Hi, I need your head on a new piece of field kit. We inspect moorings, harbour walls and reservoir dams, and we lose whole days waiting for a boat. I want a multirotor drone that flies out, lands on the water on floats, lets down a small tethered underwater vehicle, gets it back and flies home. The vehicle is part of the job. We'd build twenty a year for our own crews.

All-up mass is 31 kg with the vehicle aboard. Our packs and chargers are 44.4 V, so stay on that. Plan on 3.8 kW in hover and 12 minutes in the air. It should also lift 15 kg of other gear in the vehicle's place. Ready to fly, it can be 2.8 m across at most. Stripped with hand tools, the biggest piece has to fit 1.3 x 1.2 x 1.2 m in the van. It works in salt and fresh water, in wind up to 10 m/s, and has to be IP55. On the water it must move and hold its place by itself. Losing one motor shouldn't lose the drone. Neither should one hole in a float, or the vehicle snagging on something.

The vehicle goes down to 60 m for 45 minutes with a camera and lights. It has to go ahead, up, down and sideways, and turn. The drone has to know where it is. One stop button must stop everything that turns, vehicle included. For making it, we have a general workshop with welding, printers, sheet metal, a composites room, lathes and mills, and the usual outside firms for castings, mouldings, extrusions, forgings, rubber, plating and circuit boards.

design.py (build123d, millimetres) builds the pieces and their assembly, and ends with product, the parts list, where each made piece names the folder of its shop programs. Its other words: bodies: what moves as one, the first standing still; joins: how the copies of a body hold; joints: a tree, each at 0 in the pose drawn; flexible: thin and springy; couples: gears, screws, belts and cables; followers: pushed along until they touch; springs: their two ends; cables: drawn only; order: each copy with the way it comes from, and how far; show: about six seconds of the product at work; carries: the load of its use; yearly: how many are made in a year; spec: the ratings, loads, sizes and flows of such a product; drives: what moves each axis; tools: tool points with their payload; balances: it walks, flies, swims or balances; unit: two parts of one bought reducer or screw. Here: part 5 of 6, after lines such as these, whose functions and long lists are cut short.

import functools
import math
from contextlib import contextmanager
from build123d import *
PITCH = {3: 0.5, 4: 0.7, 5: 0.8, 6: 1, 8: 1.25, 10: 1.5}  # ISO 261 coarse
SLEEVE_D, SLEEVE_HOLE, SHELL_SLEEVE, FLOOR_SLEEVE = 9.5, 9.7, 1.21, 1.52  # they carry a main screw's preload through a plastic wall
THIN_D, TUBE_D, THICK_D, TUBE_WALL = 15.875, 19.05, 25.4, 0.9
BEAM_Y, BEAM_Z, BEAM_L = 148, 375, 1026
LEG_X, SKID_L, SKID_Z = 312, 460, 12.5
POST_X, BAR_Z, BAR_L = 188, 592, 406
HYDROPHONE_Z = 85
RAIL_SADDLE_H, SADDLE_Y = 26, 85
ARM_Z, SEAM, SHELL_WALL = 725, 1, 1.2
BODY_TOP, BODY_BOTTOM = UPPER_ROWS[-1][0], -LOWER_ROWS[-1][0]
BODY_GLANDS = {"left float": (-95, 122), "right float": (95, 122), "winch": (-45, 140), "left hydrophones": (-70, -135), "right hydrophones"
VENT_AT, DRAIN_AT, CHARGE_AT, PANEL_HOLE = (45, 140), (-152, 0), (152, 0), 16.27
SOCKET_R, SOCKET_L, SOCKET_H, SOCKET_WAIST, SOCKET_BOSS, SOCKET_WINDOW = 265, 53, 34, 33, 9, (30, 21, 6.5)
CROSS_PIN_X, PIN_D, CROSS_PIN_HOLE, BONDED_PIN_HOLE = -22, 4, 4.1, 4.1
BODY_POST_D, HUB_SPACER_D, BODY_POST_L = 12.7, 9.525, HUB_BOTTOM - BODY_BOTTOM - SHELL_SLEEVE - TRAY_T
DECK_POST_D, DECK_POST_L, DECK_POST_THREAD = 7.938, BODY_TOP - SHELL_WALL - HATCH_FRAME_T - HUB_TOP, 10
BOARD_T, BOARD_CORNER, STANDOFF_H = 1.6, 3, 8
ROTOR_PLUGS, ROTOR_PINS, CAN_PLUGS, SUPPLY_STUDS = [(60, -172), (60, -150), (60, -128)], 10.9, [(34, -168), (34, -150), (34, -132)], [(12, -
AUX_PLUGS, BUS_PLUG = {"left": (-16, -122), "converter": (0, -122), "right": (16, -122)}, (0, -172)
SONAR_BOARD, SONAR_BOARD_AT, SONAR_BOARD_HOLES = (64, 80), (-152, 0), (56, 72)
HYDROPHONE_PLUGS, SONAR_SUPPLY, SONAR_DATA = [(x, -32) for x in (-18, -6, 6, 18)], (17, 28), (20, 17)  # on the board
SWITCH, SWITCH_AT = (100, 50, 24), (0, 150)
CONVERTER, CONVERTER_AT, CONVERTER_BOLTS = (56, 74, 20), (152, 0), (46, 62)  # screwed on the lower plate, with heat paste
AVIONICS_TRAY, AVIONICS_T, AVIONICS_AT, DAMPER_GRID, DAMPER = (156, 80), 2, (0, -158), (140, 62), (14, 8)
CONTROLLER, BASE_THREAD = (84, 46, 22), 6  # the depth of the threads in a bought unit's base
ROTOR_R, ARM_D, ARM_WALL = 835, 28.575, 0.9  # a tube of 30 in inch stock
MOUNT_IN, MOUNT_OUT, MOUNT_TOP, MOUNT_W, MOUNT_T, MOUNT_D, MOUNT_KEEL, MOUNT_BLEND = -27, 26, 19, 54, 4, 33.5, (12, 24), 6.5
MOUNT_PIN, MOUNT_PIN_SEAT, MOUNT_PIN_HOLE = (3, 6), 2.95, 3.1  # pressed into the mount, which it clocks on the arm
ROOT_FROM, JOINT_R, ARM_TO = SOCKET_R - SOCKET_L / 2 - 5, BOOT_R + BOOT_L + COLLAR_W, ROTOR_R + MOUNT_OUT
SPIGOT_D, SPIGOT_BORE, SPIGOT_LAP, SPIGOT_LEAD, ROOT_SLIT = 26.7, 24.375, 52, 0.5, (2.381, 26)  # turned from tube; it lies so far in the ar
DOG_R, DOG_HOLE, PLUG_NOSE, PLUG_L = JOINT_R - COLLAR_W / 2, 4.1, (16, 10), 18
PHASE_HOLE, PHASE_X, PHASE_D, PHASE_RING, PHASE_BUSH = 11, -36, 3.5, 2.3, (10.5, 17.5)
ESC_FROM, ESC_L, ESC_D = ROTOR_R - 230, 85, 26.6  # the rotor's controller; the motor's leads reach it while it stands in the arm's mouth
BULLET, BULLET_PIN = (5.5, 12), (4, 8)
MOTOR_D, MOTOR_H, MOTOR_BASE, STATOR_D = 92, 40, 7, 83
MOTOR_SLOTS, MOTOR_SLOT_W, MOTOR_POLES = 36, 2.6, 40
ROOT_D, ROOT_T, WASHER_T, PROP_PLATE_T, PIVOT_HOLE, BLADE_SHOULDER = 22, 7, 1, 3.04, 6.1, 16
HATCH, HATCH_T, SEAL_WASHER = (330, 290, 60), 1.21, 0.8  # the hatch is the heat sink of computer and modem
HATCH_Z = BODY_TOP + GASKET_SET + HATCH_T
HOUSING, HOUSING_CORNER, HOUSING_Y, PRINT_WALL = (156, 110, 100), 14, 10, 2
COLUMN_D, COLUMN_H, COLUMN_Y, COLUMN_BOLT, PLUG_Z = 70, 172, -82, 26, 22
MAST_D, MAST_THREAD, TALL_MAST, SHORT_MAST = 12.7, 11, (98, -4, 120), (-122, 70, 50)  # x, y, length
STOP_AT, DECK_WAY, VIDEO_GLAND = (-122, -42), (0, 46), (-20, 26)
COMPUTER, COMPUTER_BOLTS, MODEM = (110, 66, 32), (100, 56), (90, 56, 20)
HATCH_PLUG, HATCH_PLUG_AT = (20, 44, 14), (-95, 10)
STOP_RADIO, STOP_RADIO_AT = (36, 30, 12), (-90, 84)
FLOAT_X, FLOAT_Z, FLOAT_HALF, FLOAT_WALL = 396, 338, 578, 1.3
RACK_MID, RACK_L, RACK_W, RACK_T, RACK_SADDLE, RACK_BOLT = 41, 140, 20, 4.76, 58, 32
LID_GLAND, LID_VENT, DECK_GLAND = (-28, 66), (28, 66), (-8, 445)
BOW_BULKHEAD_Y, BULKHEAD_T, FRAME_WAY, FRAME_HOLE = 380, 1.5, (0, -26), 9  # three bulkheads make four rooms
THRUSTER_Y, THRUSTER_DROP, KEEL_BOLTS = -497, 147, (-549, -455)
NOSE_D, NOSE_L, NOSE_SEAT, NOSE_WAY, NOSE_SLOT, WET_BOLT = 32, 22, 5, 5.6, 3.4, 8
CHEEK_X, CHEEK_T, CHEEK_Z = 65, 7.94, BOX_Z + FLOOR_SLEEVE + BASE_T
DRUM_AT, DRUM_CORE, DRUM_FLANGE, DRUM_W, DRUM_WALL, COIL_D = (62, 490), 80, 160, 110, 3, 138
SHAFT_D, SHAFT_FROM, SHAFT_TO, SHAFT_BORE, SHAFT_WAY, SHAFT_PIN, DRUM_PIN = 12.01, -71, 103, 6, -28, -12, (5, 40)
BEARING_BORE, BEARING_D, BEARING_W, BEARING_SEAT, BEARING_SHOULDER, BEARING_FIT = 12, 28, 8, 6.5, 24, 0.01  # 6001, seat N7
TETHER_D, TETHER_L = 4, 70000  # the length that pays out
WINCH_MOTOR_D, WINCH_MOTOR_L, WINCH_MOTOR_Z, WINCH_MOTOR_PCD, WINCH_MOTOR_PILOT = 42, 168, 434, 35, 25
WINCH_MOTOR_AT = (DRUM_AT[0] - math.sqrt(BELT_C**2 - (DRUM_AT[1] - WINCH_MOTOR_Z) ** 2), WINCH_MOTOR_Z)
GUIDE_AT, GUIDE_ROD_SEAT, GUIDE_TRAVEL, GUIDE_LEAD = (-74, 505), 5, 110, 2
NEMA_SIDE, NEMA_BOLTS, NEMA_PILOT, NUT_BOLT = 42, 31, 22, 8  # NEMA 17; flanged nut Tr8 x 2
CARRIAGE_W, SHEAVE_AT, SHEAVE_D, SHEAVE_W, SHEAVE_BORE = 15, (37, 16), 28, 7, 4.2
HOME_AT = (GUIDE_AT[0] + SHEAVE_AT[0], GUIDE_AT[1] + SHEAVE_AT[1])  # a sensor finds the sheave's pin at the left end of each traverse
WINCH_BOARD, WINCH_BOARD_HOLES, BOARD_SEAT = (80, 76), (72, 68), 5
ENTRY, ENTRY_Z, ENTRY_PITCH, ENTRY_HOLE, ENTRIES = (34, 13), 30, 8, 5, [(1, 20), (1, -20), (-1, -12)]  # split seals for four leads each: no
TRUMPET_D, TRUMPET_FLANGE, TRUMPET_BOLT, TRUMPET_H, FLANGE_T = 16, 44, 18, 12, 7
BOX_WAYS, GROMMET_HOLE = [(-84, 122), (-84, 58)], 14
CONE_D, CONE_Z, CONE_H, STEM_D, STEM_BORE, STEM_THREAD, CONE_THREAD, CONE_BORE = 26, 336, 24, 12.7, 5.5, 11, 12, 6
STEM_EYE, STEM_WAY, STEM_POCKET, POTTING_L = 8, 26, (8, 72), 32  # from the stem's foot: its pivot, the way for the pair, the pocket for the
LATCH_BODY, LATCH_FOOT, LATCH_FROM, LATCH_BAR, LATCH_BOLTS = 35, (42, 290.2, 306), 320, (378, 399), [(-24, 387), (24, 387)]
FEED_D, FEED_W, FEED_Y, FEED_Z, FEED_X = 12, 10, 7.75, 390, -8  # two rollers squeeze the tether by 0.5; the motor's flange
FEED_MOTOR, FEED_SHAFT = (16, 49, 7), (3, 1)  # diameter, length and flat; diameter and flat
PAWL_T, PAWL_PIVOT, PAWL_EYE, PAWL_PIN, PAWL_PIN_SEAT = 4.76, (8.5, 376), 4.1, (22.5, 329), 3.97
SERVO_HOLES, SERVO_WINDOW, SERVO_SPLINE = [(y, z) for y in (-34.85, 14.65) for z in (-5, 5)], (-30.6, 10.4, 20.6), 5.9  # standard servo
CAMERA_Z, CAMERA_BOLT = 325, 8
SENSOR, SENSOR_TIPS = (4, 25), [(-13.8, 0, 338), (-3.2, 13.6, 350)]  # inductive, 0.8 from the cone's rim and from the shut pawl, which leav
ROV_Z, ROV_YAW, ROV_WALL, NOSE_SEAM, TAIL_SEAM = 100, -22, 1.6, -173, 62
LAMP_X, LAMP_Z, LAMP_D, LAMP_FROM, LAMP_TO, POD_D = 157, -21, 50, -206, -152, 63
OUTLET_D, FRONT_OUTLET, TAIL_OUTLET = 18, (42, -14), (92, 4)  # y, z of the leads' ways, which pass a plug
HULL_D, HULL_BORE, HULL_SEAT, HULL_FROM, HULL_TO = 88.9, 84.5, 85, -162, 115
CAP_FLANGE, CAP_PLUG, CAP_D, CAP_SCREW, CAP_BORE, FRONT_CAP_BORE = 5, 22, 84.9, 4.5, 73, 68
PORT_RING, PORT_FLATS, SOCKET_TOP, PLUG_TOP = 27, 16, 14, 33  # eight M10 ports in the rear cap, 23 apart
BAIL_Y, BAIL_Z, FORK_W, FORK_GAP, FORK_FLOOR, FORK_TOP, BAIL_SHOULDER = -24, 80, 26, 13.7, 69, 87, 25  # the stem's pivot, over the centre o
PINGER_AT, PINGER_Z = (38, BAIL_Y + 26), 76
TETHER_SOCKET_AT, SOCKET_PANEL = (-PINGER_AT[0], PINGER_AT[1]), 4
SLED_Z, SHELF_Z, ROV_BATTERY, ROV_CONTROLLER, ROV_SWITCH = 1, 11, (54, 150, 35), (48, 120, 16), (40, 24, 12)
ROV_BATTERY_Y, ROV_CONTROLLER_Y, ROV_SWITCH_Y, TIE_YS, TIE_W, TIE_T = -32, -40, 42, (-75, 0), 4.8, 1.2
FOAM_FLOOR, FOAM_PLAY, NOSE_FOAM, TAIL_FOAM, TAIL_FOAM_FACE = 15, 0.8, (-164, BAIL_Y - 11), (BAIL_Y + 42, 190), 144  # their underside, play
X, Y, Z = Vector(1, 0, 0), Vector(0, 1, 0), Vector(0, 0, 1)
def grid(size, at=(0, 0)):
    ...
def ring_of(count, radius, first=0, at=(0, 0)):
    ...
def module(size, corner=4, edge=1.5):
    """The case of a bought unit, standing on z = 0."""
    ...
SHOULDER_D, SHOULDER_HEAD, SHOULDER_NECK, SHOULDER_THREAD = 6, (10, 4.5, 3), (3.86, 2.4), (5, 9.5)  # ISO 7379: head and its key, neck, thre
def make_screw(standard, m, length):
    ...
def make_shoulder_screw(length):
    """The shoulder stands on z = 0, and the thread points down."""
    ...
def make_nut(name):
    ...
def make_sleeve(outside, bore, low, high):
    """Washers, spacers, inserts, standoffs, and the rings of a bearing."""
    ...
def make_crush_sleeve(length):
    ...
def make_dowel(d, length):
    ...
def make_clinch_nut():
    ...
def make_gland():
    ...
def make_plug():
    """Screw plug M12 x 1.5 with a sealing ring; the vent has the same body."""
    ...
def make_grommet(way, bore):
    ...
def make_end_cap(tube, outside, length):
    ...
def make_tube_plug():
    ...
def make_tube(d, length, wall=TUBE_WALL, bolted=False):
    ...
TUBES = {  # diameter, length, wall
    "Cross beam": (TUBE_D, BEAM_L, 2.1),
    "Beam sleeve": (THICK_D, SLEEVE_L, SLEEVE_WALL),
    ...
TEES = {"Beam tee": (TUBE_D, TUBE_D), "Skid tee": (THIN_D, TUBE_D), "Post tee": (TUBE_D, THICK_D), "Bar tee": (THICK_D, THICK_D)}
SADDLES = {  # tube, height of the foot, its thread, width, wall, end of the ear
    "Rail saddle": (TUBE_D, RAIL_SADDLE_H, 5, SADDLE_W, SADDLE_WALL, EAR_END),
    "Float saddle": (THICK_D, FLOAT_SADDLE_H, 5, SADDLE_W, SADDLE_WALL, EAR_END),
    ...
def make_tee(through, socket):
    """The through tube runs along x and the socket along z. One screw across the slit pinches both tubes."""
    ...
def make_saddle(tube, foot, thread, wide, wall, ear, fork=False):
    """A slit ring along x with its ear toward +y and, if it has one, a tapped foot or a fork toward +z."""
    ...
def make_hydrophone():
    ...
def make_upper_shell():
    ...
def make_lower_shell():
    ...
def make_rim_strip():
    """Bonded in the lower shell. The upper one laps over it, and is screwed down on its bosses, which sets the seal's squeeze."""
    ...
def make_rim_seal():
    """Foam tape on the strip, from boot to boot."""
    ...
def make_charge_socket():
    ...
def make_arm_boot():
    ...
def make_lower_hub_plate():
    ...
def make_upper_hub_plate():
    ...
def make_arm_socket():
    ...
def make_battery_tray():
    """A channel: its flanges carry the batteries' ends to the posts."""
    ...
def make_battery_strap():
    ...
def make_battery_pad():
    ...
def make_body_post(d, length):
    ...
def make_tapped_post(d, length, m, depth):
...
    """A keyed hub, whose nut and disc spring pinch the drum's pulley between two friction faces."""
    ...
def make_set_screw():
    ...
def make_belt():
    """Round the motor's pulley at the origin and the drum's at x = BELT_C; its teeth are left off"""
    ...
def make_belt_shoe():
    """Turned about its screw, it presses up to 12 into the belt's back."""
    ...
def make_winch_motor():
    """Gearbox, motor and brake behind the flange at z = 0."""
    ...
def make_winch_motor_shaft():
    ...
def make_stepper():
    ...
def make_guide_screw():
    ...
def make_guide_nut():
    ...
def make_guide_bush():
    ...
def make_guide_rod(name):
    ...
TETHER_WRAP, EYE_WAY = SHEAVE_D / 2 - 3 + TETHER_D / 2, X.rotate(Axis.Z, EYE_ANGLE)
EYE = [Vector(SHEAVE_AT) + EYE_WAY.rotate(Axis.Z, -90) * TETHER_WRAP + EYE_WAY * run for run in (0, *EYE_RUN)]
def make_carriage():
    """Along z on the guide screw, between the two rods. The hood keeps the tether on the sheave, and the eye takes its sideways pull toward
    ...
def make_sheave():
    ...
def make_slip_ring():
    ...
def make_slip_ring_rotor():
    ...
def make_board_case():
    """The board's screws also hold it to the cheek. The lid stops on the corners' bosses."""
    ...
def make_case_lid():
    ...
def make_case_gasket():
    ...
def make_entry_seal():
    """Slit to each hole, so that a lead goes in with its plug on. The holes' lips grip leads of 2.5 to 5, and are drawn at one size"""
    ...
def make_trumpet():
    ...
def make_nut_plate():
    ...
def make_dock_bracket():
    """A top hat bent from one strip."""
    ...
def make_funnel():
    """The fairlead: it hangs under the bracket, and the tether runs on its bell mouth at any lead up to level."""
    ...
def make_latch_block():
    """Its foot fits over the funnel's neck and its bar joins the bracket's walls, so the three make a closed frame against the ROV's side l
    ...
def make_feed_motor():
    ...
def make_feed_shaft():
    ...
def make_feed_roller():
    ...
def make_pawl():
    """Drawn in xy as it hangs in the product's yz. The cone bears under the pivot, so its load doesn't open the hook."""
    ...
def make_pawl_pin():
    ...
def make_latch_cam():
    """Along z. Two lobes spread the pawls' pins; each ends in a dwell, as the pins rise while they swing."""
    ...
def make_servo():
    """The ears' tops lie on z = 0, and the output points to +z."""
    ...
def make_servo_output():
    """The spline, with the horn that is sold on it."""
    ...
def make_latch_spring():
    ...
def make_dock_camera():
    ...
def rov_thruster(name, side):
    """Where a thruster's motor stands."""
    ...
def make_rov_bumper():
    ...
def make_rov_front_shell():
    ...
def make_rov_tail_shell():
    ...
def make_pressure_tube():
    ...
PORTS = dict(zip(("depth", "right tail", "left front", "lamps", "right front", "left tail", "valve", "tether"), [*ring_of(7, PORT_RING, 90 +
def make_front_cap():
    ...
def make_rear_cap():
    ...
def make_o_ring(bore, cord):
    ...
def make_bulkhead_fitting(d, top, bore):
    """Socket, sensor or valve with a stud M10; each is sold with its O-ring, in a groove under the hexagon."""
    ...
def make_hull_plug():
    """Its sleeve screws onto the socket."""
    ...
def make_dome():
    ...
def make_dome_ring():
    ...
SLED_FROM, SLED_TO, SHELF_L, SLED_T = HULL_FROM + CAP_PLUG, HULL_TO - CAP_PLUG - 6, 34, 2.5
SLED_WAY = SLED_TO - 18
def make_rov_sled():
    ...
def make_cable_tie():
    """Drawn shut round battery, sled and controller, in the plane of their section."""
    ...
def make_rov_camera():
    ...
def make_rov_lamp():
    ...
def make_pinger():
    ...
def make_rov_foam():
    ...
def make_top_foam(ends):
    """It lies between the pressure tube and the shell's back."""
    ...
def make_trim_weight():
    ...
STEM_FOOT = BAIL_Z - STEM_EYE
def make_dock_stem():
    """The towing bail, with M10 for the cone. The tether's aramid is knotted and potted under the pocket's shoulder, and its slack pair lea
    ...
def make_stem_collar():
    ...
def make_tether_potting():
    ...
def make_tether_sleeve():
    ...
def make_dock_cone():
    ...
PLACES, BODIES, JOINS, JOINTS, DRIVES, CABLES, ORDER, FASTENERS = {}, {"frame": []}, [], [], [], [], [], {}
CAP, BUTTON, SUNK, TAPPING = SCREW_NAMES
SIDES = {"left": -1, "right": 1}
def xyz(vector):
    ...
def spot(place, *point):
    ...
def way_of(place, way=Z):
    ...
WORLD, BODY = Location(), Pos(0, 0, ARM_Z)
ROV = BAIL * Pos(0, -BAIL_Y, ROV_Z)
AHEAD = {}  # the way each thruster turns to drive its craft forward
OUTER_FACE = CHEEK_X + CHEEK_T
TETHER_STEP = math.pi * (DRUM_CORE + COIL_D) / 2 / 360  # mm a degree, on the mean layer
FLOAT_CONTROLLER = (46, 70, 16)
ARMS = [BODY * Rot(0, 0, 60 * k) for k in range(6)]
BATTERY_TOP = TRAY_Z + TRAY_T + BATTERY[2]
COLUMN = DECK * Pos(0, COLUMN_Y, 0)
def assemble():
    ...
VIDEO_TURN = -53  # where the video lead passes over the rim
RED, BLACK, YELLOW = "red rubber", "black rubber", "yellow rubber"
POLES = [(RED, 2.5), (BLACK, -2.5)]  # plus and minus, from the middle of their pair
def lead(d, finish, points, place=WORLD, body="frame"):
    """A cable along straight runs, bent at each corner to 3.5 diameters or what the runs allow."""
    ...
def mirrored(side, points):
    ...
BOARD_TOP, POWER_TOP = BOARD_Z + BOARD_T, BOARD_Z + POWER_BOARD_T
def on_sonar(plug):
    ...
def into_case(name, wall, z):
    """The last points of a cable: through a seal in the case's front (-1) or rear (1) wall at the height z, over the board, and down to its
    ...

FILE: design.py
def wire_body():
    switch_top = SWITCH[2] - SOCKET_H / 2 - 3
    for side in (-1, 1):
        for x, finish in ((46, RED), (32, BLACK)):  # battery to main switch
            lead(8, finish, mirrored(side, [(x, 82, BATTERY_TOP), (x, 82, 52), (x, 148, 52), (x, 148, switch_top)]), BODY)
        for stud, finish, (x, y) in zip(SUPPLY_STUDS, (RED, BLACK), ((93, 135), (102, 146))):  # main switch to power board: plus beside minus, so that their fields cancel at the compasses
            lead(8, finish, mirrored(side, [(SWITCH[0] / 2, y, -8), (x, y, -8), (x, stud[1], 10), (*stud, 10)]), BODY)
        ways = {-60: (22, []), 0: (22, [(150, -150), (192, -50)]), 60: (37, [(111, -88), (111, 92), (80, 140)])}  # straight out of the plug, and the corners
        for (x, y), can, (turn, (run, way)) in zip(ROTOR_PLUGS, CAN_PLUGS, ways.items()):  # power board to the arms' receptacles, with their CAN pair
            starts = [[(x, y + pin, POWER_TOP + 5), (x + run, y + pin, POWER_TOP + 5)] for pin in (side * ROTOR_PINS / 2, -side * ROTOR_PINS / 2)] + [[(*can, POWER_TOP), (*can, 8), (x + 10, y, 8)]]
            for d, finish, start, up in zip((5, 5, 2.5), (RED, BLACK, YELLOW), starts, (0, -5.2, 4)):
                arm = [tuple(Vector(r, 7, up).rotate(Axis.Z, turn)) for r in (212, JOINT_R - SPIGOT_LAP - PLUG_L)]
                lead(d, finish, mirrored(side, [*start, *((*corner, up - 2) for corner in way), *arm]), BODY)
    for arm in ARMS:
        for d, finish, y, z in ((5, RED, 3, 0), (5, BLACK, -3, 0), (2.5, YELLOW, 0, -5)):  # the arm's plug to the controller
            lead(d, finish, [(JOINT_R - SPIGOT_LAP + PLUG_L, y, z), (ESC_FROM, y, z)], arm)
        for (x, y), (up, left) in zip(PHASES, BULLETS):
            lead(PHASE_D, BLACK, [(ESC_FROM + ESC_L + BULLET[1], -left, up), (ROTOR_R + PHASE_X + x, y, up - 1.5), (ROTOR_R + PHASE_X + x, y, MOUNT_TOP + MOTOR_BASE + 2)], arm)
        lead(2, RED, [(ESC_FROM + ESC_L, 0, -11), (ARM_TO - 10, 0, -11)], arm)  # lamp
    x1, half, aux = CONVERTER_AT[0], CONVERTER[1] / 2, AUX_PLUGS["converter"]
    for finish, shift in POLES:
        pin, pole = ((x + shift, y) for x, y in (aux, CHARGE_AT))
        x, y = x1 - 10 + shift, -108 - shift
        lead(3, finish, [(*pin, POWER_TOP), (*pin, 12), (24, y, 11), (x, y, 8), (x, -half, -6)], BODY)  # power board to converter
        y = 166 + shift
        lead(4, finish, [(*pole, BODY_BOTTOM + 17), (*pole, -36), (150 + shift, 130 + shift, -36), (100, y, -36), (100, y, -6), (SWITCH[0] / 2, y, -6)], BODY)  # charge socket to main switch
    lead(3, BLACK, [(16, 165, switch_top), (16, 165, 32), (16, -100, 32), (16, -135, 36)], BODY)  # 5 V to flight controller
    lead(3, BLACK, [(*BUS_PLUG, POWER_TOP), (*BUS_PLUG, 13), (-130, -176, 13), (-194, -126, 10), (-194, -116, 40), (-135, -150, 42), (-CONTROLLER[0] / 2, -150, 42)], BODY)  # CAN
    lead(3, BLACK, [(x1 - 17, half, -4), (x1 - 17, 107, 0), (-140, 107, 0), (*on_sonar(SONAR_SUPPLY), 4), (*on_sonar(SONAR_SUPPLY), BOARD_TOP)], BODY)  # 12 V to acoustic board
    # 12 V, the acoustic board, the flight controller and the main switch reach the hatch by one plug, in a loop that lets it lift by 150
    (px, py), under_hatch = HATCH_PLUG_AT, HATCH_Z - HATCH_T
    sources = [(4, BLACK, [(x1, 25, CONVERTER[2] - SOCKET_H / 2 - 3), (x1, 25, 34), (110, -30, 34)]), (3, BLACK, [(*on_sonar(SONAR_DATA), BOARD_TOP), (*on_sonar(SONAR_DATA), 34), (-60, -64, 34)]),
               (4, BLACK, [(0, -135, 42), (0, -90, 40)]), (3, RED, [(-10, 165, switch_top), (-10, 165, 30), (-10, -60, 31)])]
    for k, (d, finish, start) in enumerate(sources):
        out, z = 4.2 * k, under_hatch - 1.5 * HATCH_PLUG[2]
        lead(d, finish, [*start, (56 + out, -36, 38), (56 + out, 52 + out, 40), (-44 - out, 52 + out, 46), (-44 - out, py - 6 + out, z - 4), (px + HATCH_PLUG[0] / 2, py - 6 + out, z)], BODY)
    top, z, (first, last) = HATCH_Z + 14, under_hatch - 8, (py + end * HATCH_PLUG[1] / 2 for end in (-1, 1))
    lead(5, BLACK, [(px, last, z), (px, 48, z - 3), (-25, 48, z - 8), (-25, 48, top + 6), (-25, COMPUTER[1] / 2 - 2, top + 6)], BODY)  # the socket to the computer
    lead(3, RED, [(*STOP_AT, HATCH_Z - 36), (*STOP_AT, 29), (px, STOP_AT[1], 29), (px, STOP_AT[1], z), (px, first, z)], BODY)  # stop button to the socket
    lead(2.5, RED, [(px - 6, STOP_RADIO_AT[1] - STOP_RADIO[1] / 2, z), (px - 6, last, z)], BODY)  # stop receiver to the socket
    for (x, y), mast, way in zip(MAST_WAYS, (TALL_MAST, SHORT_MAST), ([(60, -46, 62), (px + 6, -46, z), (px + 6, first, z)], [(-122, 20, z - 4), (px - HATCH_PLUG[0] / 2, 20, z)])):  # GNSS to the socket
        lead(2.5, BLACK, [(x, y, HATCH_Z + mast[2] + 1), (x, y, 62), *way], BODY)
    for side, (x, y) in zip((-1, 1), ANTENNAS):  # aerials to modem
        lead(2.5, BLACK, [(x, y, HATCH_Z - 12), (x, y, 54), (side * 30, -60, 64), (side * 30, -MODEM[1] / 2, 64)], BODY)
    lead(4, BLACK, [(22, COMPUTER[1] / 2, top), (22, 47, top), (22, 47, 62), (22, MODEM[1] / 2, 62)], BODY)  # 12 V and data to modem
    face = -COLUMN_D / 2
    lead(7, "dark grey rubber", [(0, face - 18, PLUG_Z + 26), (0, face - 18, PLUG_Z + 42), (-30, face - 8, 100), (-24, face - 6, 150), (-10, face - 9, COLUMN_H), (-6, face + 1, COLUMN_H + 14)], COLUMN)  # head to its plug
    lead(3, BLACK, [(0, face + 5, PLUG_Z), (0, 0, PLUG_Z), (0, 0, -26), (7, 128, -26), (7, 128, 22), (7, COMPUTER[1] / 2 - COLUMN_Y, 22)], COLUMN)  # plug to computer


def wire_underframe():
    floor, rear = ARM_Z + BODY_BOTTOM, CONVERTER[1] / 2
    for name, side in SIDES.items():
        gx, gy = BODY_GLANDS[f"{name} float"]
        lid_x = side * (FLOAT_X + RACK_MID + LID_GLAND[0])
        px, py = AUX_PLUGS[name]
        supply = [(px, py, ARM_Z + POWER_TOP), (px, py, 737), *mirrored(side, [(44, -112, 737), (117, -108, 738), (117, 104, 738), (92, 122, 736), (98, 158, 728)])]
        signal = mirrored(side, [(35, -135, 765), (96, -100, 759), (96, 158, 759)])
        for d, finish, inside, dx, dy in ((3, RED, supply, 0, -1.6), (3, BLACK, supply, 0, 1.6), (2, BLACK, signal, 2.3, 0)):  # 44.4 V and the signal to the thruster's controller
            way = [(side * 98, 158, 692), (gx, gy, 680), (gx, gy, 613), (side * 165, 112, 613), (side * 255, 108, 490), (lid_x, LID_GLAND[1], 395), (lid_x, LID_GLAND[1], FLOAT_Z - 22), (side * (FLOAT_X + RACK_MID), 38, FLOAT_Z - 22)]
            lead(d, finish, [*((x + dy, y + dy * (k > 0), z) for k, (x, y, z) in enumerate(inside)), *((x + dx, y + dy, z) for x, y, z in way), (side * (FLOAT_X + RACK_MID) + 2 * dy, 15, FLOAT_Z - 6)])
        x, y = DECK_GLAND[0], -DECK_GLAND[1]
        lead(5, BLACK, mirrored(side, [(RACK_MID, -55, -6), (RACK_MID - 10, -80, -20), (FRAME_WAY[0], -115, FRAME_WAY[1]), (FRAME_WAY[0], -200, FRAME_WAY[1]), (x, y + 60, -34), (x, y, -34), (x, y, 42),
                                       (-51, y - 16, 38), (-54, y - 28, -10), (-45, y - 18, -95), (-42, y + 6, -THRUSTER_DROP), (0, y + 6, -THRUSTER_DROP), (0, THRUSTER_Y, -THRUSTER_DROP)]), Pos(side * FLOAT_X, 0, FLOAT_Z))  # three phases
        gx, gy = BODY_GLANDS[f"{name} hydrophones"]
        for end in (-1, 1):
            y, shift = end * (BEAM_Y - 21), end * 1.4
            loop = [(240, y, 352), (240, y + 2, 312), (284, y + 4, 312), (284, y + 6, 348), (230, y + 6, 348)] if (side, end) == (1, -1) else []  # this lead's slack hangs under the beam
            climb = [(LEG_X, end * (BEAM_Y - RAIL_SADDLE_H - 6), HYDROPHONE_Z + 6), (LEG_X, end * (BEAM_Y - RAIL_SADDLE_H - 6), HYDROPHONE_Z + 25), (LEG_X, end * (BEAM_Y - 12), 150), (LEG_X, end * (BEAM_Y - 12), 315),
                     (LEG_X - 20, y, 352), *loop, (POST_X + 16, y, 352), (POST_X + 16, y, 540), (POST_X + 16, y, 614), (POST_X - 25, -BEAM_Y + 24 + 3 * shift, 614), (abs(gx), gy + shift, 614), (abs(gx), gy + shift, floor + 30), (98, -158 + shift, 690), (98, -158 + shift, 712)]
            board = on_sonar(HYDROPHONE_PLUGS[(side + 1) + (end + 1) // 2])
            onward = [(88, -108 + shift, 713), (-148, -106 + shift, 713), (board[0], -70, 726)] if side > 0 else [(-140, -135 + shift, 714), (board[0], -70, 726)]
            lead(2.5, BLACK, [*mirrored(side, climb), *onward, (*board, 728), (*board, ARM_Z + BOARD_TOP)])
    (gx, gy), (wx, wy), (dx, dy), lane = BODY_GLANDS["winch"], *BOX_WAYS, -OUTER_FACE - ENTRY_Z
    lead(5, BLACK, [(168, rear, 718), (168, 118, 735), (60, 186, 735), (-60, 186, 735), (-92, 165, 730), (-92, 160, 690), (gx, gy, 682), (gx, gy, 614), (-152, wy - 1, 614), (-152, wy - 1, 345), (wx - 1.5, wy - 1, 345), (wx - 1.5, wy - 1, 472), (lane, 84, 472), *into_case("supply", 1, 472)])  # 24 V to winch board
    turn = Vector(1, 0).rotate(Axis.Z, VIDEO_TURN)
    shell = [(r * turn.X, r * turn.Y, ARM_Z + z) for r, z in ((215, 77), (274, 68), (320, 45), (346, 1), (326, -32), (284, -58), (245, -76))]
    y, z = VIDEO_GLAND[0], ARM_Z + HATCH_Z
    lead(3, BLACK, [(COMPUTER[0] / 2, y, z + VIDEO_GLAND[1]), (HOUSING[0] / 2 - 6, y, z + VIDEO_GLAND[1])])  # computer to the video plug's socket
    lead(3, BLACK, [(HOUSING[0] / 2 + 24, y, z + VIDEO_GLAND[1]), (122, y, z + VIDEO_GLAND[1]), (150, -62, z + 7), (146, -112, z + 3), *shell, (152, -172, 612), (152, -166, 570), (152, -118, 520), (152, -118, 350), (152, wy + 2, 350),
                    (wx + 3.2, wy + 2, 350), (wx + 3.2, wy + 2, 480), (lane, 88, 480), *into_case("computer", 1, 480)])  # video and the winch's data, clear of the power cables
    tail, (y, z) = CHEEK_X - WINCH_MOTOR_L, WINCH_MOTOR_AT
    lead(4, BLACK, [(tail + 4, y, z + 17.5), (lane, y, 464), *into_case("motor", -1, 464)])  # winch motor
    lead(2.5, BLACK, [(tail + 4, y + 13, z + 12), (lane, y + 13, 456), *into_case("brake", -1, 456)])  # its brake
    lead(3, BLACK, [(lane, GUIDE_AT[0] - 10, GUIDE_AT[1] - NEMA_SIDE / 2), (lane, GUIDE_AT[0] - 10, 472), *into_case("guide", -1, 472)])  # guide motor
    lead(2.5, BLACK, [(2.1 - CHEEK_X - SENSOR[1], *HOME_AT), (-116, *HOME_AT), (-116, -76, 502), (-116, -76, 480), (lane, -62, 480), *into_case("home", -1, 480)])  # its home sensor
    lead(2.5, BLACK, [(-95, DRUM_AT[0], DRUM_AT[1] + 11), (-95, DRUM_AT[0], 515), (lane, 47, 515), (lane, 47, 488), *into_case("slip ring", 1, 488)])  # slip ring and encoder
    lead(2, YELLOW, [(-OUTER_FACE + 12, *DRUM_AT), (SHAFT_WAY, DRUM_AT[0], DRUM_AT[1] - 1.9), (SHAFT_WAY, DRUM_AT[0], DRUM_AT[1] + DRUM_CORE / 2)], body="drum")  # the tether's pair, from the slip ring to the coil
    ends = [[(-70, 58, 340), (-70, CAMERA_Z - 312, CAMERA_Z)], [(-84, 56, 350), (-74, -1.5, 358.5), (-48, -1.5, 358.5), (-48, *SENSOR_TIPS[0][1:]), (SENSOR_TIPS[0][0] - SENSOR[1], *SENSOR_TIPS[0][1:])],
            [(-84, 60, 356), (-74, 1.5, 361.5), (-50, 1.5, 361.5), (-39, *SENSOR_TIPS[1][1:]), (SENSOR_TIPS[1][0] - SENSOR[1], *SENSOR_TIPS[1][1:])], [(-84, 62, 350), (80, 58, PAWL_PIN[1]), (80, SERVO_WINDOW[1] - 0.4, PAWL_PIN[1])],
            [(-84, 54, 362), (-76, 2, 363), (-49, 2, 363), (-49, FEED_Y, FEED_Z - FEED_MOTOR[0] / 2)]]
    for name, z, (ox, oy), end in zip(("camera", "seated", "locked", "servo", "feed"), (424, 432, 440, 448, 464), ring_of(5, 2.6), ends):  # to the dock
        lead(2.5, BLACK, [*into_case(name, 1, z)[::-1], (lane, 50, z), (dx + ox, dy + oy, z), (dx + ox, dy + oy, 385), *end])
    on_carriage = lambda point: [0, *xyz(Vector(GUIDE_AT) + point)[:2]]
    CABLES.append({"d": TETHER_D, "finish": YELLOW, "through": [
        ["frame", [0, DRUM_AT[0] - 16, DRUM_AT[1] + COIL_D / 2 - 2], [0, -0.96, -0.28]],
        ["guide", on_carriage(Vector(SHEAVE_AT) + Vector(-0.28, 0.96) * TETHER_WRAP), [0, -0.96, -0.28]],
        *(["guide", on_carriage(point), [0, *xyz(EYE_WAY)[:2]]] for point in (EYE[0], EYE[2])),
        ["frame", [0, -1.5, CHEEK_Z + TRUMPET_H + 6], [0, 0.3, -0.95]],
        ["frame", [0, 0, CHEEK_Z], [0, 0, -1]],
        ["bail", [0, 0, CONE_Z + CONE_H], [0, 0, -1]],
        ["bail", [0, 0, ROV_Z + STEM_FOOT + STEM_POCKET[1] - POTTING_L], [0, 0, -1]]]})

def wire_rov():
    rov, plugs = {"place": ROV, "body": "rov"}, HULL_TO + CAP_FLANGE + PLUG_TOP

    def from_plug(name, lane, shift=0, back=13):
        """Aft from a plug, across, and forward into a lane beside the pressure tube."""
        (x, z), (lane_x, lane_z) = PORTS[name], lane
        return [(x, plugs - 4, z + shift), (x, plugs + back, z + shift), (0.88 * lane_x, plugs + back, 0.88 * lane_z), (lane_x, HULL_TO + 12, lane_z)]

    def to_motor(name, side, y, z):
        place = rov_thruster(name, side)
        return [(side * 84, y, z), spot(place, 0, 0, -NOSE_L - 20), place.position]

    for which, side in SIDES.items():
        y, z = FRONT_OUTLET
        lead(3, BLACK, [*from_plug(f"{which} front", (side * 47, -22)), (side * 47, y, -22), *to_motor("front", side, y - 2, -9)], **rov)
        y, z = TAIL_OUTLET
        for name, shift in (("upper", 1.6), ("lower", -1.6)):  # they cross behind the plugs, which lets the tail come off by 200 before they are undone
            lead(3, BLACK, [*from_plug(f"{which} tail", (side * 48.5, z + shift), shift, 18 + 2 * side), (side * 48.5, y, z + shift), *to_motor(name, side, y, z + 2 * shift)], **rov)
        wing = [(40, -26, -34), (52, -46, -12), (66, -50, 6), (128, -54, 6), (LAMP_X, -110, -4), (LAMP_X, LAMP_TO + 14, LAMP_Z), (LAMP_X, LAMP_TO - 10, LAMP_Z)]
        lead(3, BLACK, [*from_plug("lamps", (side * 38, -35), back=11), *mirrored(side, wing)], **rov)
    x, y = PINGER_AT
    for name, side in (("lamps", 1), ("tether", -1)):  # to the pinger, and to the tether's socket
        lead(2.5, BLACK, [*from_plug(name, (side * 49, -9), back=15), *mirrored(side, [(49, y, -9), (49, y, 24), (x, y, 44), (x, y, PINGER_Z - 10)])], **rov)
    x, y = TETHER_SOCKET_AT
    way, top, aft = STEM_FOOT + STEM_WAY, PINGER_Z + PLUG_TOP, Vector(0, 1, 0)
    pair = [("bail", (0, BAIL_Y + 2, way), aft), ("bail", (0, BAIL_Y + 12, way), aft), ("rov", (-8, y + 18, top + 8), Z), ("rov", (x / 2 - 4, y + 9, top + 28), (-1, -0.6, 0)), ("rov", (x, y, top + 8), -Z), ("rov", (x, y, top - 4), -Z)]
    CABLES.append({"d": 2.5, "finish": YELLOW, "through": [[body, xyz(spot(ROV, *at)), xyz(way_of(ROV, Vector(to).normalized()))] for body, at, to in pair]})  # the tether's pair, in a slack loop
    front, back = (ROV_CONTROLLER_Y + end * ROV_CONTROLLER[1] / 2 for end in (-1, 1))
    deck, (first, last) = SLED_Z + SLED_T, (ROV_SWITCH_Y + end * ROV_SWITCH[1] / 2 for end in (-1, 1))
    for finish, x in POLES:
        lead(4, finish, [(x, ROV_BATTERY_Y + ROV_BATTERY[1] / 2, -18), (x, SLED_WAY + 2, -18), (x, SLED_WAY + 2, deck + 8), (x, last, deck + 8)], **rov)  # battery to switch
        lead(4, finish, [(x, first, deck + 6), (x, back, deck + 6)], **rov)  # switch to controller
    lead(2, BLACK, [(0, SLED_FROM + 31, SHELF_Z - 3), (0, front, SHELF_Z - 3)], **rov)  # camera to controller
    lead(8, BLACK, [(14, back, deck + 11), (14, back + 12, deck + 19), (14, SLED_TO - 14, deck + 19), (0, HULL_TO - 4, 0)], **rov)  # controller to the sockets
    x, z = PORTS["depth"]
    lead(2, BLACK, [(x, back, deck + 14), (x, back + 10, deck + 14), (x, back + 30, z), (x, HULL_TO + CAP_FLANGE - 10, z)], **rov)  # controller to the depth sensor
    lead(3, RED, [(-14, last, deck + 6), (-14, SLED_TO, deck + 6), (0, HULL_TO - 4, 0)], **rov)  # hold voltage and charging current to the switch


assemble()
# Supply: two 12S packs, 44.4 V 12.5 Ah each, charged in place through the socket under the body -> main switch (300 A, 500 A peak, anti-spark, fuse, current sensor) -> power board.
#   44.4 V, 87 A in hover, 233 A at rated and 386 A at peak torque, by a pair of leads of 25 mm2 on each side, on M8 terminals of 250 A: six rotor controllers of 80 A, each by an XT90,
#   two leads of 6 mm2, the arm's plug and a CAN pair; each feeds its motor and its lamp. Behind fuses of 15 A: the converter, and the floats' thruster controllers (10 A at most).
#   The converter has two leads of 1.5 mm2; the charge socket and the ROV's pack have two of 2.5 mm2, all in silicone.
#   5 V 3 A from the main switch: flight controller and both GNSS; its standby 5 V, live while the packs are plugged in: stop receiver.  12 V 5 A from the converter: mission computer, modem, head, acoustic board (four hydrophones).
#   24 V 8 A from the converter: winch board, with its own fuses. It has an H-bridge for the drum's motor, a switch for its brake, a current-limited driver for the feed roller,
#   a stepper driver for the guide, 6 V for the servo, and inputs for the drum's encoder and three inductive sensors (seated, locked, home).
#   Leads of unlike pin-out have unlike plugs, and a TVS array guards the RS-485 pair here and on the acoustic board.
#   Its RS-485, the dock camera and the tether's pair go on to the computer in one cable. Two chokes put a hold voltage of 24 V, 10 mA, on the pair.
#   ROV: its own pack of 14.4 V 7 Ah -> switch -> controller with six motor drivers, two lamp drivers, camera, depth sensor, pinger and tether modem.
#   That pack gives 7 A on the mean over a dive, and 37 A in a burst of all six thrusters at rated torque.
#   The pack is charged at the tether's socket on the ROV's back, by a charger of 16.8 V 3 A, with the hull shut.
#   The stop button, or the stop receiver's contact in series with it, opens the main switch; the hold voltage then fails, and the ROV's switch opens too.
#   The receiver's relay is bistable: it stays open until the hand-held sender releases it, and a lost link or supply doesn't open it in flight.
# Glands that pass several leads have a seal with a hole for each, drawn as one bore
wire_body()
wire_underframe()
wire_rov()


def placed(name, piece):
    return [place * piece for place in PLACES[name]]


def fasteners(name):
    return placed(name, make_screw(*FASTENERS[name][:3]))


if __name__ == "__main__":
    assembly = Compound(children=[
        *placed("Cross beam", make_tube(*TUBES["Cross beam"])),  # Cross beam
        *placed("Beam sleeve", make_tube(*TUBES["Beam sleeve"])),  # Beam sleeve
        *placed("Leg", make_tube(*TUBES["Leg"])),  # Leg
        *placed("Skid", make_tube(*TUBES["Skid"])),  # Skid
        *placed("Post", make_tube(*TUBES["Post"], bolted=True)),  # Post
        *placed("Top bar", make_tube(*TUBES["Top bar"])),  # Top bar
        *placed("Lower rail", make_tube(*TUBES["Lower rail"])),  # Lower rail
        *placed("Upper rail", make_tube(*TUBES["Upper rail"], bolted=True)),  # Upper rail
        *placed("Beam tee", make_tee(*TEES["Beam tee"])),  # Beam tee
        *placed("Skid tee", make_tee(*TEES["Skid tee"])),  # Skid tee
        *placed("Post tee", make_tee(*TEES["Post tee"])),  # Post tee
        *placed("Bar tee", make_tee(*TEES["Bar tee"])),  # Bar tee
        *placed("Rail saddle", make_saddle(*SADDLES["Rail saddle"])),  # Rail saddle
        *placed("Float saddle", make_saddle(*SADDLES["Float saddle"])),  # Float saddle
        *placed("Body saddle", make_saddle(*SADDLES["Body saddle"])),  # Body saddle
        *placed("Skid foot", make_end_cap(THIN_D, 2 * SKID_Z, 22)),  # Skid foot
        *placed("Beam cap", make_end_cap(THICK_D, 31, 9)),  # Beam cap
        *placed("Tube plug", make_tube_plug()),  # Tube plug
        *placed("Hydrophone", make_hydrophone()),  # Hydrophone
        *placed("Lower shell", make_lower_shell()),  # Lower shell
        *placed("Upper shell", make_upper_shell()),  # Upper shell
        *placed("Rim strip", make_rim_strip()),  # Rim strip
        *placed("Rim screw", make_screw(TAPPING, 2.9, 9.5)),  # Rim screw
        *placed("Rim seal", make_rim_seal()),  # Rim seal
        *placed("Shell sleeve", make_crush_sleeve(SHELL_SLEEVE)),  # Shell sleeve
        *placed("Charge socket", make_charge_socket()),  # Charge socket
        *placed("Lower hub plate", make_lower_hub_plate()),  # Lower hub plate
        *placed("Upper hub plate", make_upper_hub_plate()),  # Upper hub plate
        *placed("Arm socket", make_arm_socket()),  # Arm socket
        *placed("Battery tray", make_battery_tray()),  # Battery tray
        *placed("Battery strap", make_battery_strap()),  # Battery strap
        *placed("Battery pad", make_battery_pad()),  # Battery pad
        *placed("Avionics tray", make_avionics_tray()),  # Avionics tray
        *placed("Body post", make_body_post(BODY_POST_D, BODY_POST_L)),  # Body post
        *placed("Hub spacer", make_body_post(HUB_SPACER_D, SOCKET_H)),  # Hub spacer
        *placed("Deck post", make_tapped_post(DECK_POST_D, DECK_POST_L, 4, DECK_POST_THREAD)),  # Deck post
        *placed("Power board", make_power_board()),  # Power board
        *placed("Acoustic board", make_board(SONAR_BOARD, SONAR_BOARD_HOLES)),  # Acoustic board
        *placed("Flight battery", make_flight_battery()),  # Flight battery
        *placed("Main switch", make_finned_module(SWITCH)),  # Main switch
        *placed("Converter", make_finned_module(CONVERTER, CONVERTER_BOLTS)),  # Converter
        *placed("Flight controller", module(CONTROLLER)),  # Flight controller
        *placed("Gel damper", make_sleeve(DAMPER[0], 4, 0, DAMPER[1])),  # Gel damper
        *placed("Arm root", make_arm_root()),  # Arm root
        *placed("Arm", make_arm()),  # Arm
        *placed("Arm spigot", make_arm_spigot()),  # Arm spigot
        *placed("Arm plug", make_arm_plug()),  # Arm plug
        *placed("Arm receptacle", make_arm_receptacle()),  # Arm receptacle
        *placed("Arm boot", make_arm_boot()),  # Arm boot
        *placed("Arm collar", make_saddle(*SADDLES["Arm collar"])),  # Arm collar
        *placed("Motor mount", make_motor_mount()),  # Motor mount
        *placed("Mount pin", make_dowel(*MOUNT_PIN)),  # Mount pin
        *placed("Phase bush", make_phase_bush()),  # Phase bush
        *placed("Phase plug", make_phase_plug()),  # Phase plug
        *placed("Lead bush", make_lead_bush()),  # Lead bush
        *placed("Motor stator", make_motor_stator()),  # Motor stator
        *placed("Motor winding", make_motor_winding()),  # Motor winding
        *placed("Motor bearing", make_sleeve(22, 10.06, 0, 6)),  # Motor bearing
        *placed("Motor bell", make_motor_bell()),  # Motor bell
        *placed("Motor magnets", make_motor_magnets()),  # Motor magnets
        *placed("Rotor controller", make_rotor_controller()),  # Rotor controller
        *placed("Arm lamp", make_arm_lamp()),  # Arm lamp
        *placed("Propeller hub", make_propeller_hub()),  # Propeller hub
        *placed("Propeller plate", make_propeller_plate()),  # Propeller plate
        *placed("Blade screw", make_shoulder_screw(BLADE_SHOULDER)),  # Blade screw
        *placed("Right blade", make_blade(1)),  # Right blade
        *placed("Left blade", make_blade(-1)),  # Left blade
        *placed("Blade washer", make_sleeve(18, 6.2, 0, WASHER_T)),  # Blade washer
        *placed("Hatch gasket", make_hatch_gasket()),  # Hatch gasket
        *placed("Hatch frame", make_hatch_frame()),  # Hatch frame
        *placed("Hatch stop", make_hatch_stop()),  # Hatch stop
        *placed("Sealing washer", make_sleeve(9, 4.3, 0, SEAL_WASHER)),  # Sealing washer
        *placed("Housing gasket", make_housing_gasket()),  # Housing gasket
        *placed("Column gasket", make_column_gasket()),  # Column gasket
        *placed("Hatch", make_hatch()),  # Hatch
        *placed("Housing", make_housing()),  # Housing
        *placed("Column", make_column()),  # Column
        *placed("Head", make_head()),  # Head
        *placed("Head plug", make_head_plug()),  # Head plug
        *placed("Video plug", make_video_plug()),  # Video plug
        *placed("Mission computer", make_finned_module(COMPUTER, COMPUTER_BOLTS)),  # Mission computer
        *placed("Modem", module(MODEM)),  # Modem
        *placed("Stop receiver", module(STOP_RADIO)),  # Stop receiver
        *placed("Hatch socket", make_hatch_socket()),  # Hatch socket
        *placed("Hatch plug", make_hatch_plug()),  # Hatch plug
        *placed("Tall mast", make_tapped_post(MAST_D, TALL_MAST[2], 5, MAST_THREAD)),  # Tall mast
        *placed("Short mast", make_tapped_post(MAST_D, SHORT_MAST[2], 5, MAST_THREAD)),  # Short mast
        *placed("GNSS compass", make_gnss_puck(72)),  # GNSS compass
        *placed("GNSS antenna", make_gnss_puck(52)),  # GNSS antenna
        *placed("Antenna base", make_antenna_base()),  # Antenna base
        *placed("Antenna rod", make_antenna()),  # Antenna rod
        *placed("Stop button", make_stop_button()),  # Stop button
        *placed("Right float hull", make_float_hull(1)),  # Right float hull
        *placed("Left float hull", make_float_hull(-1)),  # Left float hull
        *placed("Float deck", make_float_deck()),  # Float deck
        *placed("Float frame", make_float_frame()),  # Float frame
        *placed("Frame grommet", make_grommet(FRAME_HOLE, 5)),  # Frame grommet
        *placed("Frame plug", make_grommet(FRAME_HOLE, 0)),  # Frame plug
        *placed("Bow bulkhead", make_bow_bulkhead()),  # Bow bulkhead
        *placed("Keel block", make_keel_block()),  # Keel block
        *placed("Lid frame", make_lid_frame()),  # Lid frame
        *placed("Lid gasket", make_lid_gasket()),  # Lid gasket
        *placed("Float lid", make_float_lid()),  # Float lid
        *placed("Rack bar", make_rack_bar()),  # Rack bar
        *placed("Thruster controller", module(FLOAT_CONTROLLER)),  # Thruster controller
        *placed("Float duct", make_float_duct()),  # Float duct
        *placed("Thruster stator", make_wet_stator()),  # Thruster stator
        *placed("Thruster rotor", make_wet_rotor()),  # Thruster rotor
        *placed("Float motor stator", make_wet_stator()),  # Float motor stator
        *placed("Float motor rotor", make_wet_rotor()),  # Float motor rotor
        *placed("Right water propeller", make_water_propeller(1)),  # Right water propeller
        *placed("Left water propeller", make_water_propeller(-1)),  # Left water propeller
        *placed("Winch box", make_winch_box()),  # Winch box
        *placed("Front winch lid", make_winch_lid(-1)),  # Front winch lid
        *placed("Rear winch lid", make_winch_lid(1)),  # Rear winch lid
        *placed("Winch base", make_winch_base()),  # Winch base
        *placed("Floor sleeve", make_crush_sleeve(FLOOR_SLEEVE)),  # Floor sleeve
        *placed("Right cheek", make_winch_cheek(1)),  # Right cheek
        *placed("Left cheek", make_winch_cheek(-1)),  # Left cheek
        *placed("Drum", make_drum()),  # Drum
        *placed("Drum shaft", make_drum_shaft()),  # Drum shaft
        *placed("Drum pin", make_dowel(*DRUM_PIN)),  # Drum pin
        *placed("Tether coil", make_tether_coil()),  # Tether coil
        *placed("Bearing inner ring", make_sleeve(17.1, BEARING_BORE, 0, BEARING_W)),  # Bearing inner ring
        *placed("Bearing outer ring", make_sleeve(BEARING_D, 17.7, 0, BEARING_W)),  # Bearing outer ring
        *placed("Winch motor", make_winch_motor()),  # Winch motor
        *placed("Winch motor shaft", make_winch_motor_shaft()),  # Winch motor shaft
        *placed("Motor pulley", make_motor_pulley()),  # Motor pulley
        *placed("Drum pulley", make_drum_pulley()),  # Drum pulley
        *placed("Torque limiter", make_torque_limiter()),  # Torque limiter
        *placed("Set screw", make_set_screw()),  # Set screw
        *placed("Key", make_key()),  # Key
        *placed("Belt shoe", make_belt_shoe()),  # Belt shoe
        *placed("Belt", make_belt()),  # Belt
        *placed("Guide motor", make_stepper()),  # Guide motor
        *placed("Guide screw", make_guide_screw()),  # Guide screw
        *placed("Guide nut", make_guide_nut()),  # Guide nut
        *placed("Guide bush", make_guide_bush()),  # Guide bush
        *placed("Upper guide rod", make_guide_rod("Upper guide rod")),  # Upper guide rod
        *placed("Lower guide rod", make_guide_rod("Lower guide rod")),  # Lower guide rod
        *placed("Carriage", make_carriage()),  # Carriage
        *placed("Sheave", make_sheave()),  # Sheave
        *placed("Sheave pin", make_dowel(PIN_D, 14)),  # Sheave pin
        *placed("Slip ring", make_slip_ring()),  # Slip ring
        *placed("Slip ring rotor", make_slip_ring_rotor()),  # Slip ring rotor
        *placed("Trumpet", make_trumpet()),  # Trumpet
        *placed("Winch board", make_board(WINCH_BOARD, WINCH_BOARD_HOLES)),  # Winch board
        *placed("Board case", make_board_case()),  # Board case
        *placed("Case lid", make_case_lid()),  # Case lid
        *placed("Case gasket", make_case_gasket()),  # Case gasket
        *placed("Entry seal", make_entry_seal()),  # Entry seal
        *placed("Grommet", make_grommet(GROMMET_HOLE, 10)),  # Grommet
        *placed("Dock bracket", make_dock_bracket()),  # Dock bracket
        *placed("Nut plate", make_nut_plate()),  # Nut plate
        *placed("Funnel", make_funnel()),  # Funnel
        *placed("Latch block", make_latch_block()),  # Latch block
        *placed("Pawl", make_pawl()),  # Pawl
        *placed("Pawl pin", make_pawl_pin()),  # Pawl pin
        *placed("Pivot pin", make_dowel(PIN_D, LATCH_BODY)),  # Pivot pin
        *placed("Latch spring", make_latch_spring()),  # Latch spring
        *placed("Latch cam", make_latch_cam()),  # Latch cam
        *placed("Servo", make_servo()),  # Servo
        *placed("Servo output", make_servo_output()),  # Servo output
        *placed("Proximity sensor", make_dowel(*SENSOR)),  # Proximity sensor
        *placed("Dock camera", make_dock_camera()),  # Dock camera
        *placed("Feed motor", make_feed_motor()),  # Feed motor
        *placed("Feed motor shaft", make_feed_shaft()),  # Feed motor shaft
        *placed("Feed roller", make_feed_roller()),  # Feed roller
        *placed("Idler roller", make_sleeve(FEED_D, PIN_D + 0.1, -FEED_W / 2, FEED_W / 2)),  # Idler roller
        *placed("Idler pin", make_dowel(PIN_D, 2 * FEED_W)),  # Idler pin
        *placed("ROV bumper", make_rov_bumper()),  # ROV bumper
        *placed("ROV front shell", make_rov_front_shell()),  # ROV front shell
        *placed("ROV tail shell", make_rov_tail_shell()),  # ROV tail shell
        *placed("Pressure tube", make_pressure_tube()),  # Pressure tube
        *placed("Front cap", make_front_cap()),  # Front cap
        *placed("Rear cap", make_rear_cap()),  # Rear cap
        *placed("Hull ring", make_saddle(*SADDLES["Hull ring"], fork=True)),  # Hull ring
        *placed("O-ring", make_o_ring(80, 2.5)),  # O-ring
        *placed("Dome O-ring", make_o_ring(58, 2)),  # Dome O-ring
        *placed("Hull socket", make_bulkhead_fitting(12, SOCKET_TOP, 8)),  # Hull socket
        *placed("Hull plug", make_hull_plug()),  # Hull plug
        *placed("Depth sensor", make_bulkhead_fitting(13, 11, 5)),  # Depth sensor
        *placed("Relief valve", make_bulkhead_fitting(14, 17, 4)),  # Relief valve
        *placed("Dome", make_dome()),  # Dome
        *placed("Dome ring", make_dome_ring()),  # Dome ring
        *placed("ROV sled", make_rov_sled()),  # ROV sled
        *placed("ROV battery", module(ROV_BATTERY, 8, 6)),  # ROV battery
        *placed("ROV controller", module(ROV_CONTROLLER)),  # ROV controller
        *placed("ROV switch", module(ROV_SWITCH)),  # ROV switch
        *placed("Cable tie", make_cable_tie()),  # Cable tie
        *placed("ROV camera", make_rov_camera()),  # ROV camera
        *placed("ROV lamp", make_rov_lamp()),  # ROV lamp
        *placed("ROV foam", make_rov_foam()),  # ROV foam
        *placed("Nose foam", make_top_foam(NOSE_FOAM)),  # Nose foam
        *placed("Tail foam", make_top_foam(TAIL_FOAM)),  # Tail foam
        *placed("Trim weight", make_trim_weight()),  # Trim weight
        *placed("Pinger", make_pinger()),  # Pinger
        *placed("Dock stem", make_dock_stem()),  # Dock stem
        *placed("Dock cone", make_dock_cone()),  # Dock cone
        *placed("Stem collar", make_stem_collar()),  # Stem collar
        *placed("Tether sleeve", make_tether_sleeve()),  # Tether sleeve
        *placed("Tether potting", make_tether_potting()),  # Tether potting
        *placed("Bail screw", make_shoulder_screw(BAIL_SHOULDER)),  # Bail screw
        *placed("Cable gland", make_gland()),  # Cable gland
        *placed("Vent", make_plug()),  # Vent
        *placed("Drain plug", make_plug()),  # Drain plug
        *placed("Gland nut", make_nut("ISO4035 M12x1.5")),  # Gland nut
        *placed("Thin nut M10", make_nut("ISO4035 M10")),  # Thin nut M10
        *placed("Button nut", make_nut("ISO4035 M16x1")),  # Button nut
        *placed("Lock nut M3", make_nut("ISO10511 M3")),  # Lock nut M3
        *placed("Lock nut M4", make_nut("ISO10511 M4")),  # Lock nut M4
        *placed("Lock nut M5", make_nut("ISO10511 M5")),  # Lock nut M5
        *placed("Clinch nut", make_clinch_nut()),  # Clinch nut
        *placed("Clinch standoff", make_sleeve(4.2, 3, 0, STANDOFF_H)),  # Clinch standoff
        *placed("Insert M4", make_sleeve(5, 4, -6, 0)),  # Insert M4
        *placed("Insert M5", make_sleeve(6, 5, -8, 0)),  # Insert M5
        *placed("Cross pin", make_dowel(PIN_D, SOCKET_H)),  # Cross pin
        *fasteners("Button screw M3x10"),  # Button screw M3x10
        *fasteners("Button screw M3x14"),  # Button screw M3x14
        *fasteners("Button screw M3x16"),  # Button screw M3x16
        *fasteners("Button screw M3x35"),  # Button screw M3x35
        *fasteners("Button screw M3x5"),  # Button screw M3x5
        *fasteners("Button screw M3x6"),  # Button screw M3x6
        *fasteners("Button screw M3x8"),  # Button screw M3x8
        *fasteners("Button screw M4x10"),  # Button screw M4x10
        *fasteners("Button screw M4x14"),  # Button screw M4x14
        *fasteners("Button screw M4x16"),  # Button screw M4x16
        *fasteners("Button screw M4x20"),  # Button screw M4x20
        *fasteners("Button screw M4x25"),  # Button screw M4x25
        *fasteners("Button screw M4x8"),  # Button screw M4x8
        *fasteners("Button screw M5x10"),  # Button screw M5x10
        *fasteners("Button screw M5x12"),  # Button screw M5x12
        *fasteners("Button screw M5x16"),  # Button screw M5x16
        *fasteners("Cap screw M3x10"),  # Cap screw M3x10
        *fasteners("Cap screw M3x12"),  # Cap screw M3x12
        *fasteners("Cap screw M3x16"),  # Cap screw M3x16
        *fasteners("Cap screw M3x30"),  # Cap screw M3x30
        *fasteners("Cap screw M3x8"),  # Cap screw M3x8
        *fasteners("Cap screw M4x10"),  # Cap screw M4x10
        *fasteners("Cap screw M4x12"),  # Cap screw M4x12
        *fasteners("Cap screw M4x45"),  # Cap screw M4x45
        *fasteners("Cap screw M4x8"),  # Cap screw M4x8
        *fasteners("Cap screw M5x110"),  # Cap screw M5x110
        *fasteners("Cap screw M5x35"),  # Cap screw M5x35
        *fasteners("Countersunk screw M3x8"),  # Countersunk screw M3x8
        *fasteners("Countersunk screw M5x12"),  # Countersunk screw M5x12
        *fasteners("Tapping screw 2.9x13"),  # Tapping screw 2.9x13
        *fasteners("Tapping screw 2.9x22"),  # Tapping screw 2.9x22
        *fasteners("Tapping screw 2.9x9.5"),  # Tapping screw 2.9x9.5
    ])

ALU, SHEET, STAINLESS, ACETAL, LAMINATE = "aluminium 6061-T6", "aluminium 5052-H32", "stainless steel 316", "acetal (POM)", "phenolic laminate"
BUOYANCY = "foam"  # a rigid closed-cell grade that bears 100 m of water
BLACK_METAL, WHITE, GREEN = "#1a1b1d anodised", "white plastic", "#1f4027 paint"
MOTOR = f"brushless outrunner motor 8318, 100 KV, 50 V 60 A, {MOTOR_SLOTS} slots in insulated electrical steel of 0.2, {MOTOR_POLES} magnets N42SH in a steel flux ring, sealed bearings and potted windings"
WET_MOTOR = "flooded brushless thruster motor 2820, 14 to 24 V 20 A, polymer bearings"
FLOAT_MOTOR = "flooded brushless thruster motor 2820, wound for 50 V, 12 A, polymer bearings"
WINCH_MOTOR = "sealed planetary gear motor 42 mm, 24 V 80 W, 25 to 1, 140 rpm, 4 N m, 7 N m peak, with holding brake, IP65"
STEPPER = "sealed lead screw stepper motor 17 x 34, 0.28 N m, Tr8 x 2, 150 long, IP65"
SERVO = "waterproof servo standard 65 g, digital, 6 V, 2 N m, with aluminium disc horn"
SLIP_RING = "sealed capsule slip ring 22 mm, 6 ways, 2 A, with magnetic encoder 3.3 V"
LIMITER = "friction torque limiter 42 x 36, bore 10, keyway, set to 6 N m, with timing pulley HTD 5M of 40 teeth for a 15 mm belt"
FEED = "sealed planetary gear motor 16 x 49, 24 V 3 W, 900 rpm, 0.025 N m, back-drivable, shaft 3 with flat, IP67"
AERIAL = "LTE rod antenna 19 x 220 on a sealed base M10"


def made(name, material, finish):
    return {"folder": name.lower().replace(" ", "_"), "material": material, "finish": finish}


def bought(what, material, finish, grams, threads=None):
    return {"bought": what, "material": material, "finish": finish, "grams": grams} | ({"threads": threads} if threads else {})


def standard(what):
    return {"bought": what} | ({} if what.startswith("ORING") else {"material": "stainless steel 316", "finish": "stainless steel"})


def thread(d, start, end, male=False, pitch=None):
    return [{"male": male, "d": d, "pitch": pitch or PITCH[d], "from": list(start), "to": list(end)}]


def base_threads(bolts):
    return [t for x, y in grid(bolts) for t in thread(3, (x, y, 0), (x, y, BASE_THREAD))]


def shoulder_screw(length, grams):
    m, end = SHOULDER_THREAD
    return bought(f"shoulder screw {SHOULDER_D} x {length}, M{m}, ISO 7379, stainless", STAINLESS, "stainless steel", grams, thread(m, (0, 0, -SHOULDER_NECK[1]), (0, 0, -end), male=True))


PORT_STUD = thread(10, (0, 0, 0), (0, 0, -10), male=True)
ROTORS = {f"rotor {k + 1}": (-1) ** (k + 1) for k in range(6)}
FLOAT_THRUSTERS, ROV_THRUSTERS = ({name: way for name, way in AHEAD.items() if name.startswith("rov") == on_rov} for on_rov in (False, True))
SHOW_DRUM = 420
SHOW_FEED = round(math.degrees(SHOW_DRUM * TETHER_STEP / (FEED_D / 2)))


def spin(joints, degrees):
    return {name: way * degrees for name, way in joints.items()}


product = {
    "name": "Sea-landing six-rotor carrier with a tethered underwater vehicle",
    "yearly": 20,
    "pieces": {
        "Cross beam": made("Cross beam", ALU, BLACK_METAL),
        "Beam sleeve": made("Beam sleeve", LAMINATE, "black plastic"),
        "Leg": made("Leg", ALU, BLACK_METAL),
        "Skid": made("Skid", ALU, BLACK_METAL),
        "Post": made("Post", ALU, BLACK_METAL),
        "Top bar": made("Top bar", ALU, BLACK_METAL),
        "Lower rail": made("Lower rail", ALU, BLACK_METAL),
        "Upper rail": made("Upper rail", ALU, BLACK_METAL),
        "Beam tee": made("Beam tee", ALU, BLACK_METAL),
        "Skid tee": made("Skid tee", ALU, BLACK_METAL),
        "Post tee": made("Post tee", ALU, BLACK_METAL),
        "Bar tee": made("Bar tee", ALU, BLACK_METAL),
        "Rail saddle": made("Rail saddle", ALU, BLACK_METAL),
        "Float saddle": made("Float saddle", ALU, BLACK_METAL),
        "Body saddle": made("Body saddle", ALU, BLACK_METAL),
        "Skid foot": bought("rubber foot cap for tube 16", "rubber", "black rubber", 10),
        "Beam cap": bought("rubber end cap for tube 25", "rubber", "black rubber", 6),
        "Tube plug": bought("rubber insert plug for tube 25", "rubber", "black rubber", 3.5),
        "Hydrophone": bought("potted piezoceramic hydrophone 16 x 34, stud M5", "polyurethane", "black rubber", 18, thread(5, (0, 0, 0), (0, 0, -7), male=True)),
        "Lower shell": made("Lower shell", "ASA", WHITE),
        "Upper shell": made("Upper shell", "ASA", WHITE),
        "Rim strip": made("Rim strip", "PA12", WHITE),
        "Rim screw": standard("TAPPING 2.9x9.5") | {"finish": "white paint"},
        "Rim seal": bought("self-adhesive closed-cell EPDM foam tape 5 x 2, 350 long", "foam", "white rubber", 0.6),
        "Shell sleeve": made("Shell sleeve", ALU, "aluminium"),
        "Charge socket": bought("panel socket M16 with screw cap, keyed, 2 poles of 20 A, IP67", "polyamide", "black plastic", 12, thread(16, (0, 0, 0), (0, 0, -12), male=True, pitch=1)),
        "Lower hub plate": made("Lower hub plate", ALU, BLACK_METAL),
        "Upper hub plate": made("Upper hub plate", ALU, BLACK_METAL),
        "Arm socket": made("Arm socket", ALU, BLACK_METAL),
        "Battery tray": made("Battery tray", SHEET, BLACK_METAL),
        "Battery strap": made("Battery strap", ALU, BLACK_METAL),
        "Battery pad": bought("self-adhesive foam pad 30 x 16 x 3", "foam", "black rubber", 0.2),
        "Avionics tray": made("Avionics tray", LAMINATE, "black plastic"),
        "Body post": made("Body post", ALU, "aluminium"),
        "Hub spacer": made("Hub spacer", ALU, "aluminium"),
        "Deck post": made("Deck post", ALU, "aluminium"),
        "Power board": made("Power board", "FR4", "green plastic"),
        "Acoustic board": made("Acoustic board", "FR4", "green plastic"),
        "Flight battery": bought("hard-case lithium polymer battery pack 12S 44.4 V 12.5 Ah with protection, balancer, thermistor and handle, AS150 leads", "lithium polymer", "#27364f plastic", 3030),
        "Main switch": bought("solid-state anti-spark main switch 60 V 300 A, 500 A peak, with fuse, current sensor, fused charging input, supply 5 V 15 W and standby supply 5 V 0.5 W", "aluminium", "red paint", 200),
        "Converter": bought("potted dc converter 36-60 V to 24 V 8 A and 12 V 5 A, each output fused", "aluminium", "aluminium", 150, base_threads(CONVERTER_BOLTS)),
        "Flight controller": bought("flight controller 5 V with inertial unit, barometer and radio receiver, CAN", "aluminium", "orange paint", 80),
        "Gel damper": bought("self-adhesive gel damper 14 x 8", "silicone", "blue rubber", 1.2),
        "Arm root": made("Arm root", ALU, "#2b2d30 anodised"),
        "Arm": made("Arm", ALU, "#2b2d30 anodised"),

        "Arm spigot": made("Arm spigot", ALU, BLACK_METAL),
        "Arm plug": bought("keyed blind-mate plug insert 24, 2 poles of 90 A and 2 signal poles, with face seal", "polyamide", "yellow plastic", 11),
        "Arm receptacle": bought("keyed blind-mate socket insert 26.7, 2 poles of 90 A and 2 signal poles", "polyamide", "yellow plastic", 11),
        "Arm boot": made("Arm boot", "rubber EPDM", "black rubber"),
        "Arm collar": made("Arm collar", ALU, BLACK_METAL),
        "Motor mount": made("Motor mount", ALU, BLACK_METAL),
        "Mount pin": standard("ISO2338 3x6"),
        "Phase bush": bought("slit rubber cable seal 11 x 7 for three leads of 3.5", "rubber", "black rubber", 0.6),
        "Phase plug": bought("sprung bullet plug 4 mm, 70 A, with sleeve", "brass", "brass", 1.3),
        "Lead bush": bought("rubber cable sleeve 5 x 3, bore 2.5", "rubber", "black rubber", 0.1),
        "Motor stator": bought(MOTOR, "aluminium", BLACK_METAL, 230, [t for x, y in MOTOR_BOLTS for t in thread(4, (x, y, 0), (x, y, MOTOR_BASE))]),
        "Motor winding": bought(MOTOR, "copper", "copper", 120),
        "Motor bearing": bought(MOTOR, "stainless steel", "steel", 10),
        "Motor bell": bought(MOTOR, "aluminium", BLACK_METAL, 150, [t for x, y in PROP_BOLTS for t in thread(3, (x, y, MOTOR_H), (x, y, 33))]),
        "Motor magnets": bought(MOTOR, "neodymium", "nickel", 70),
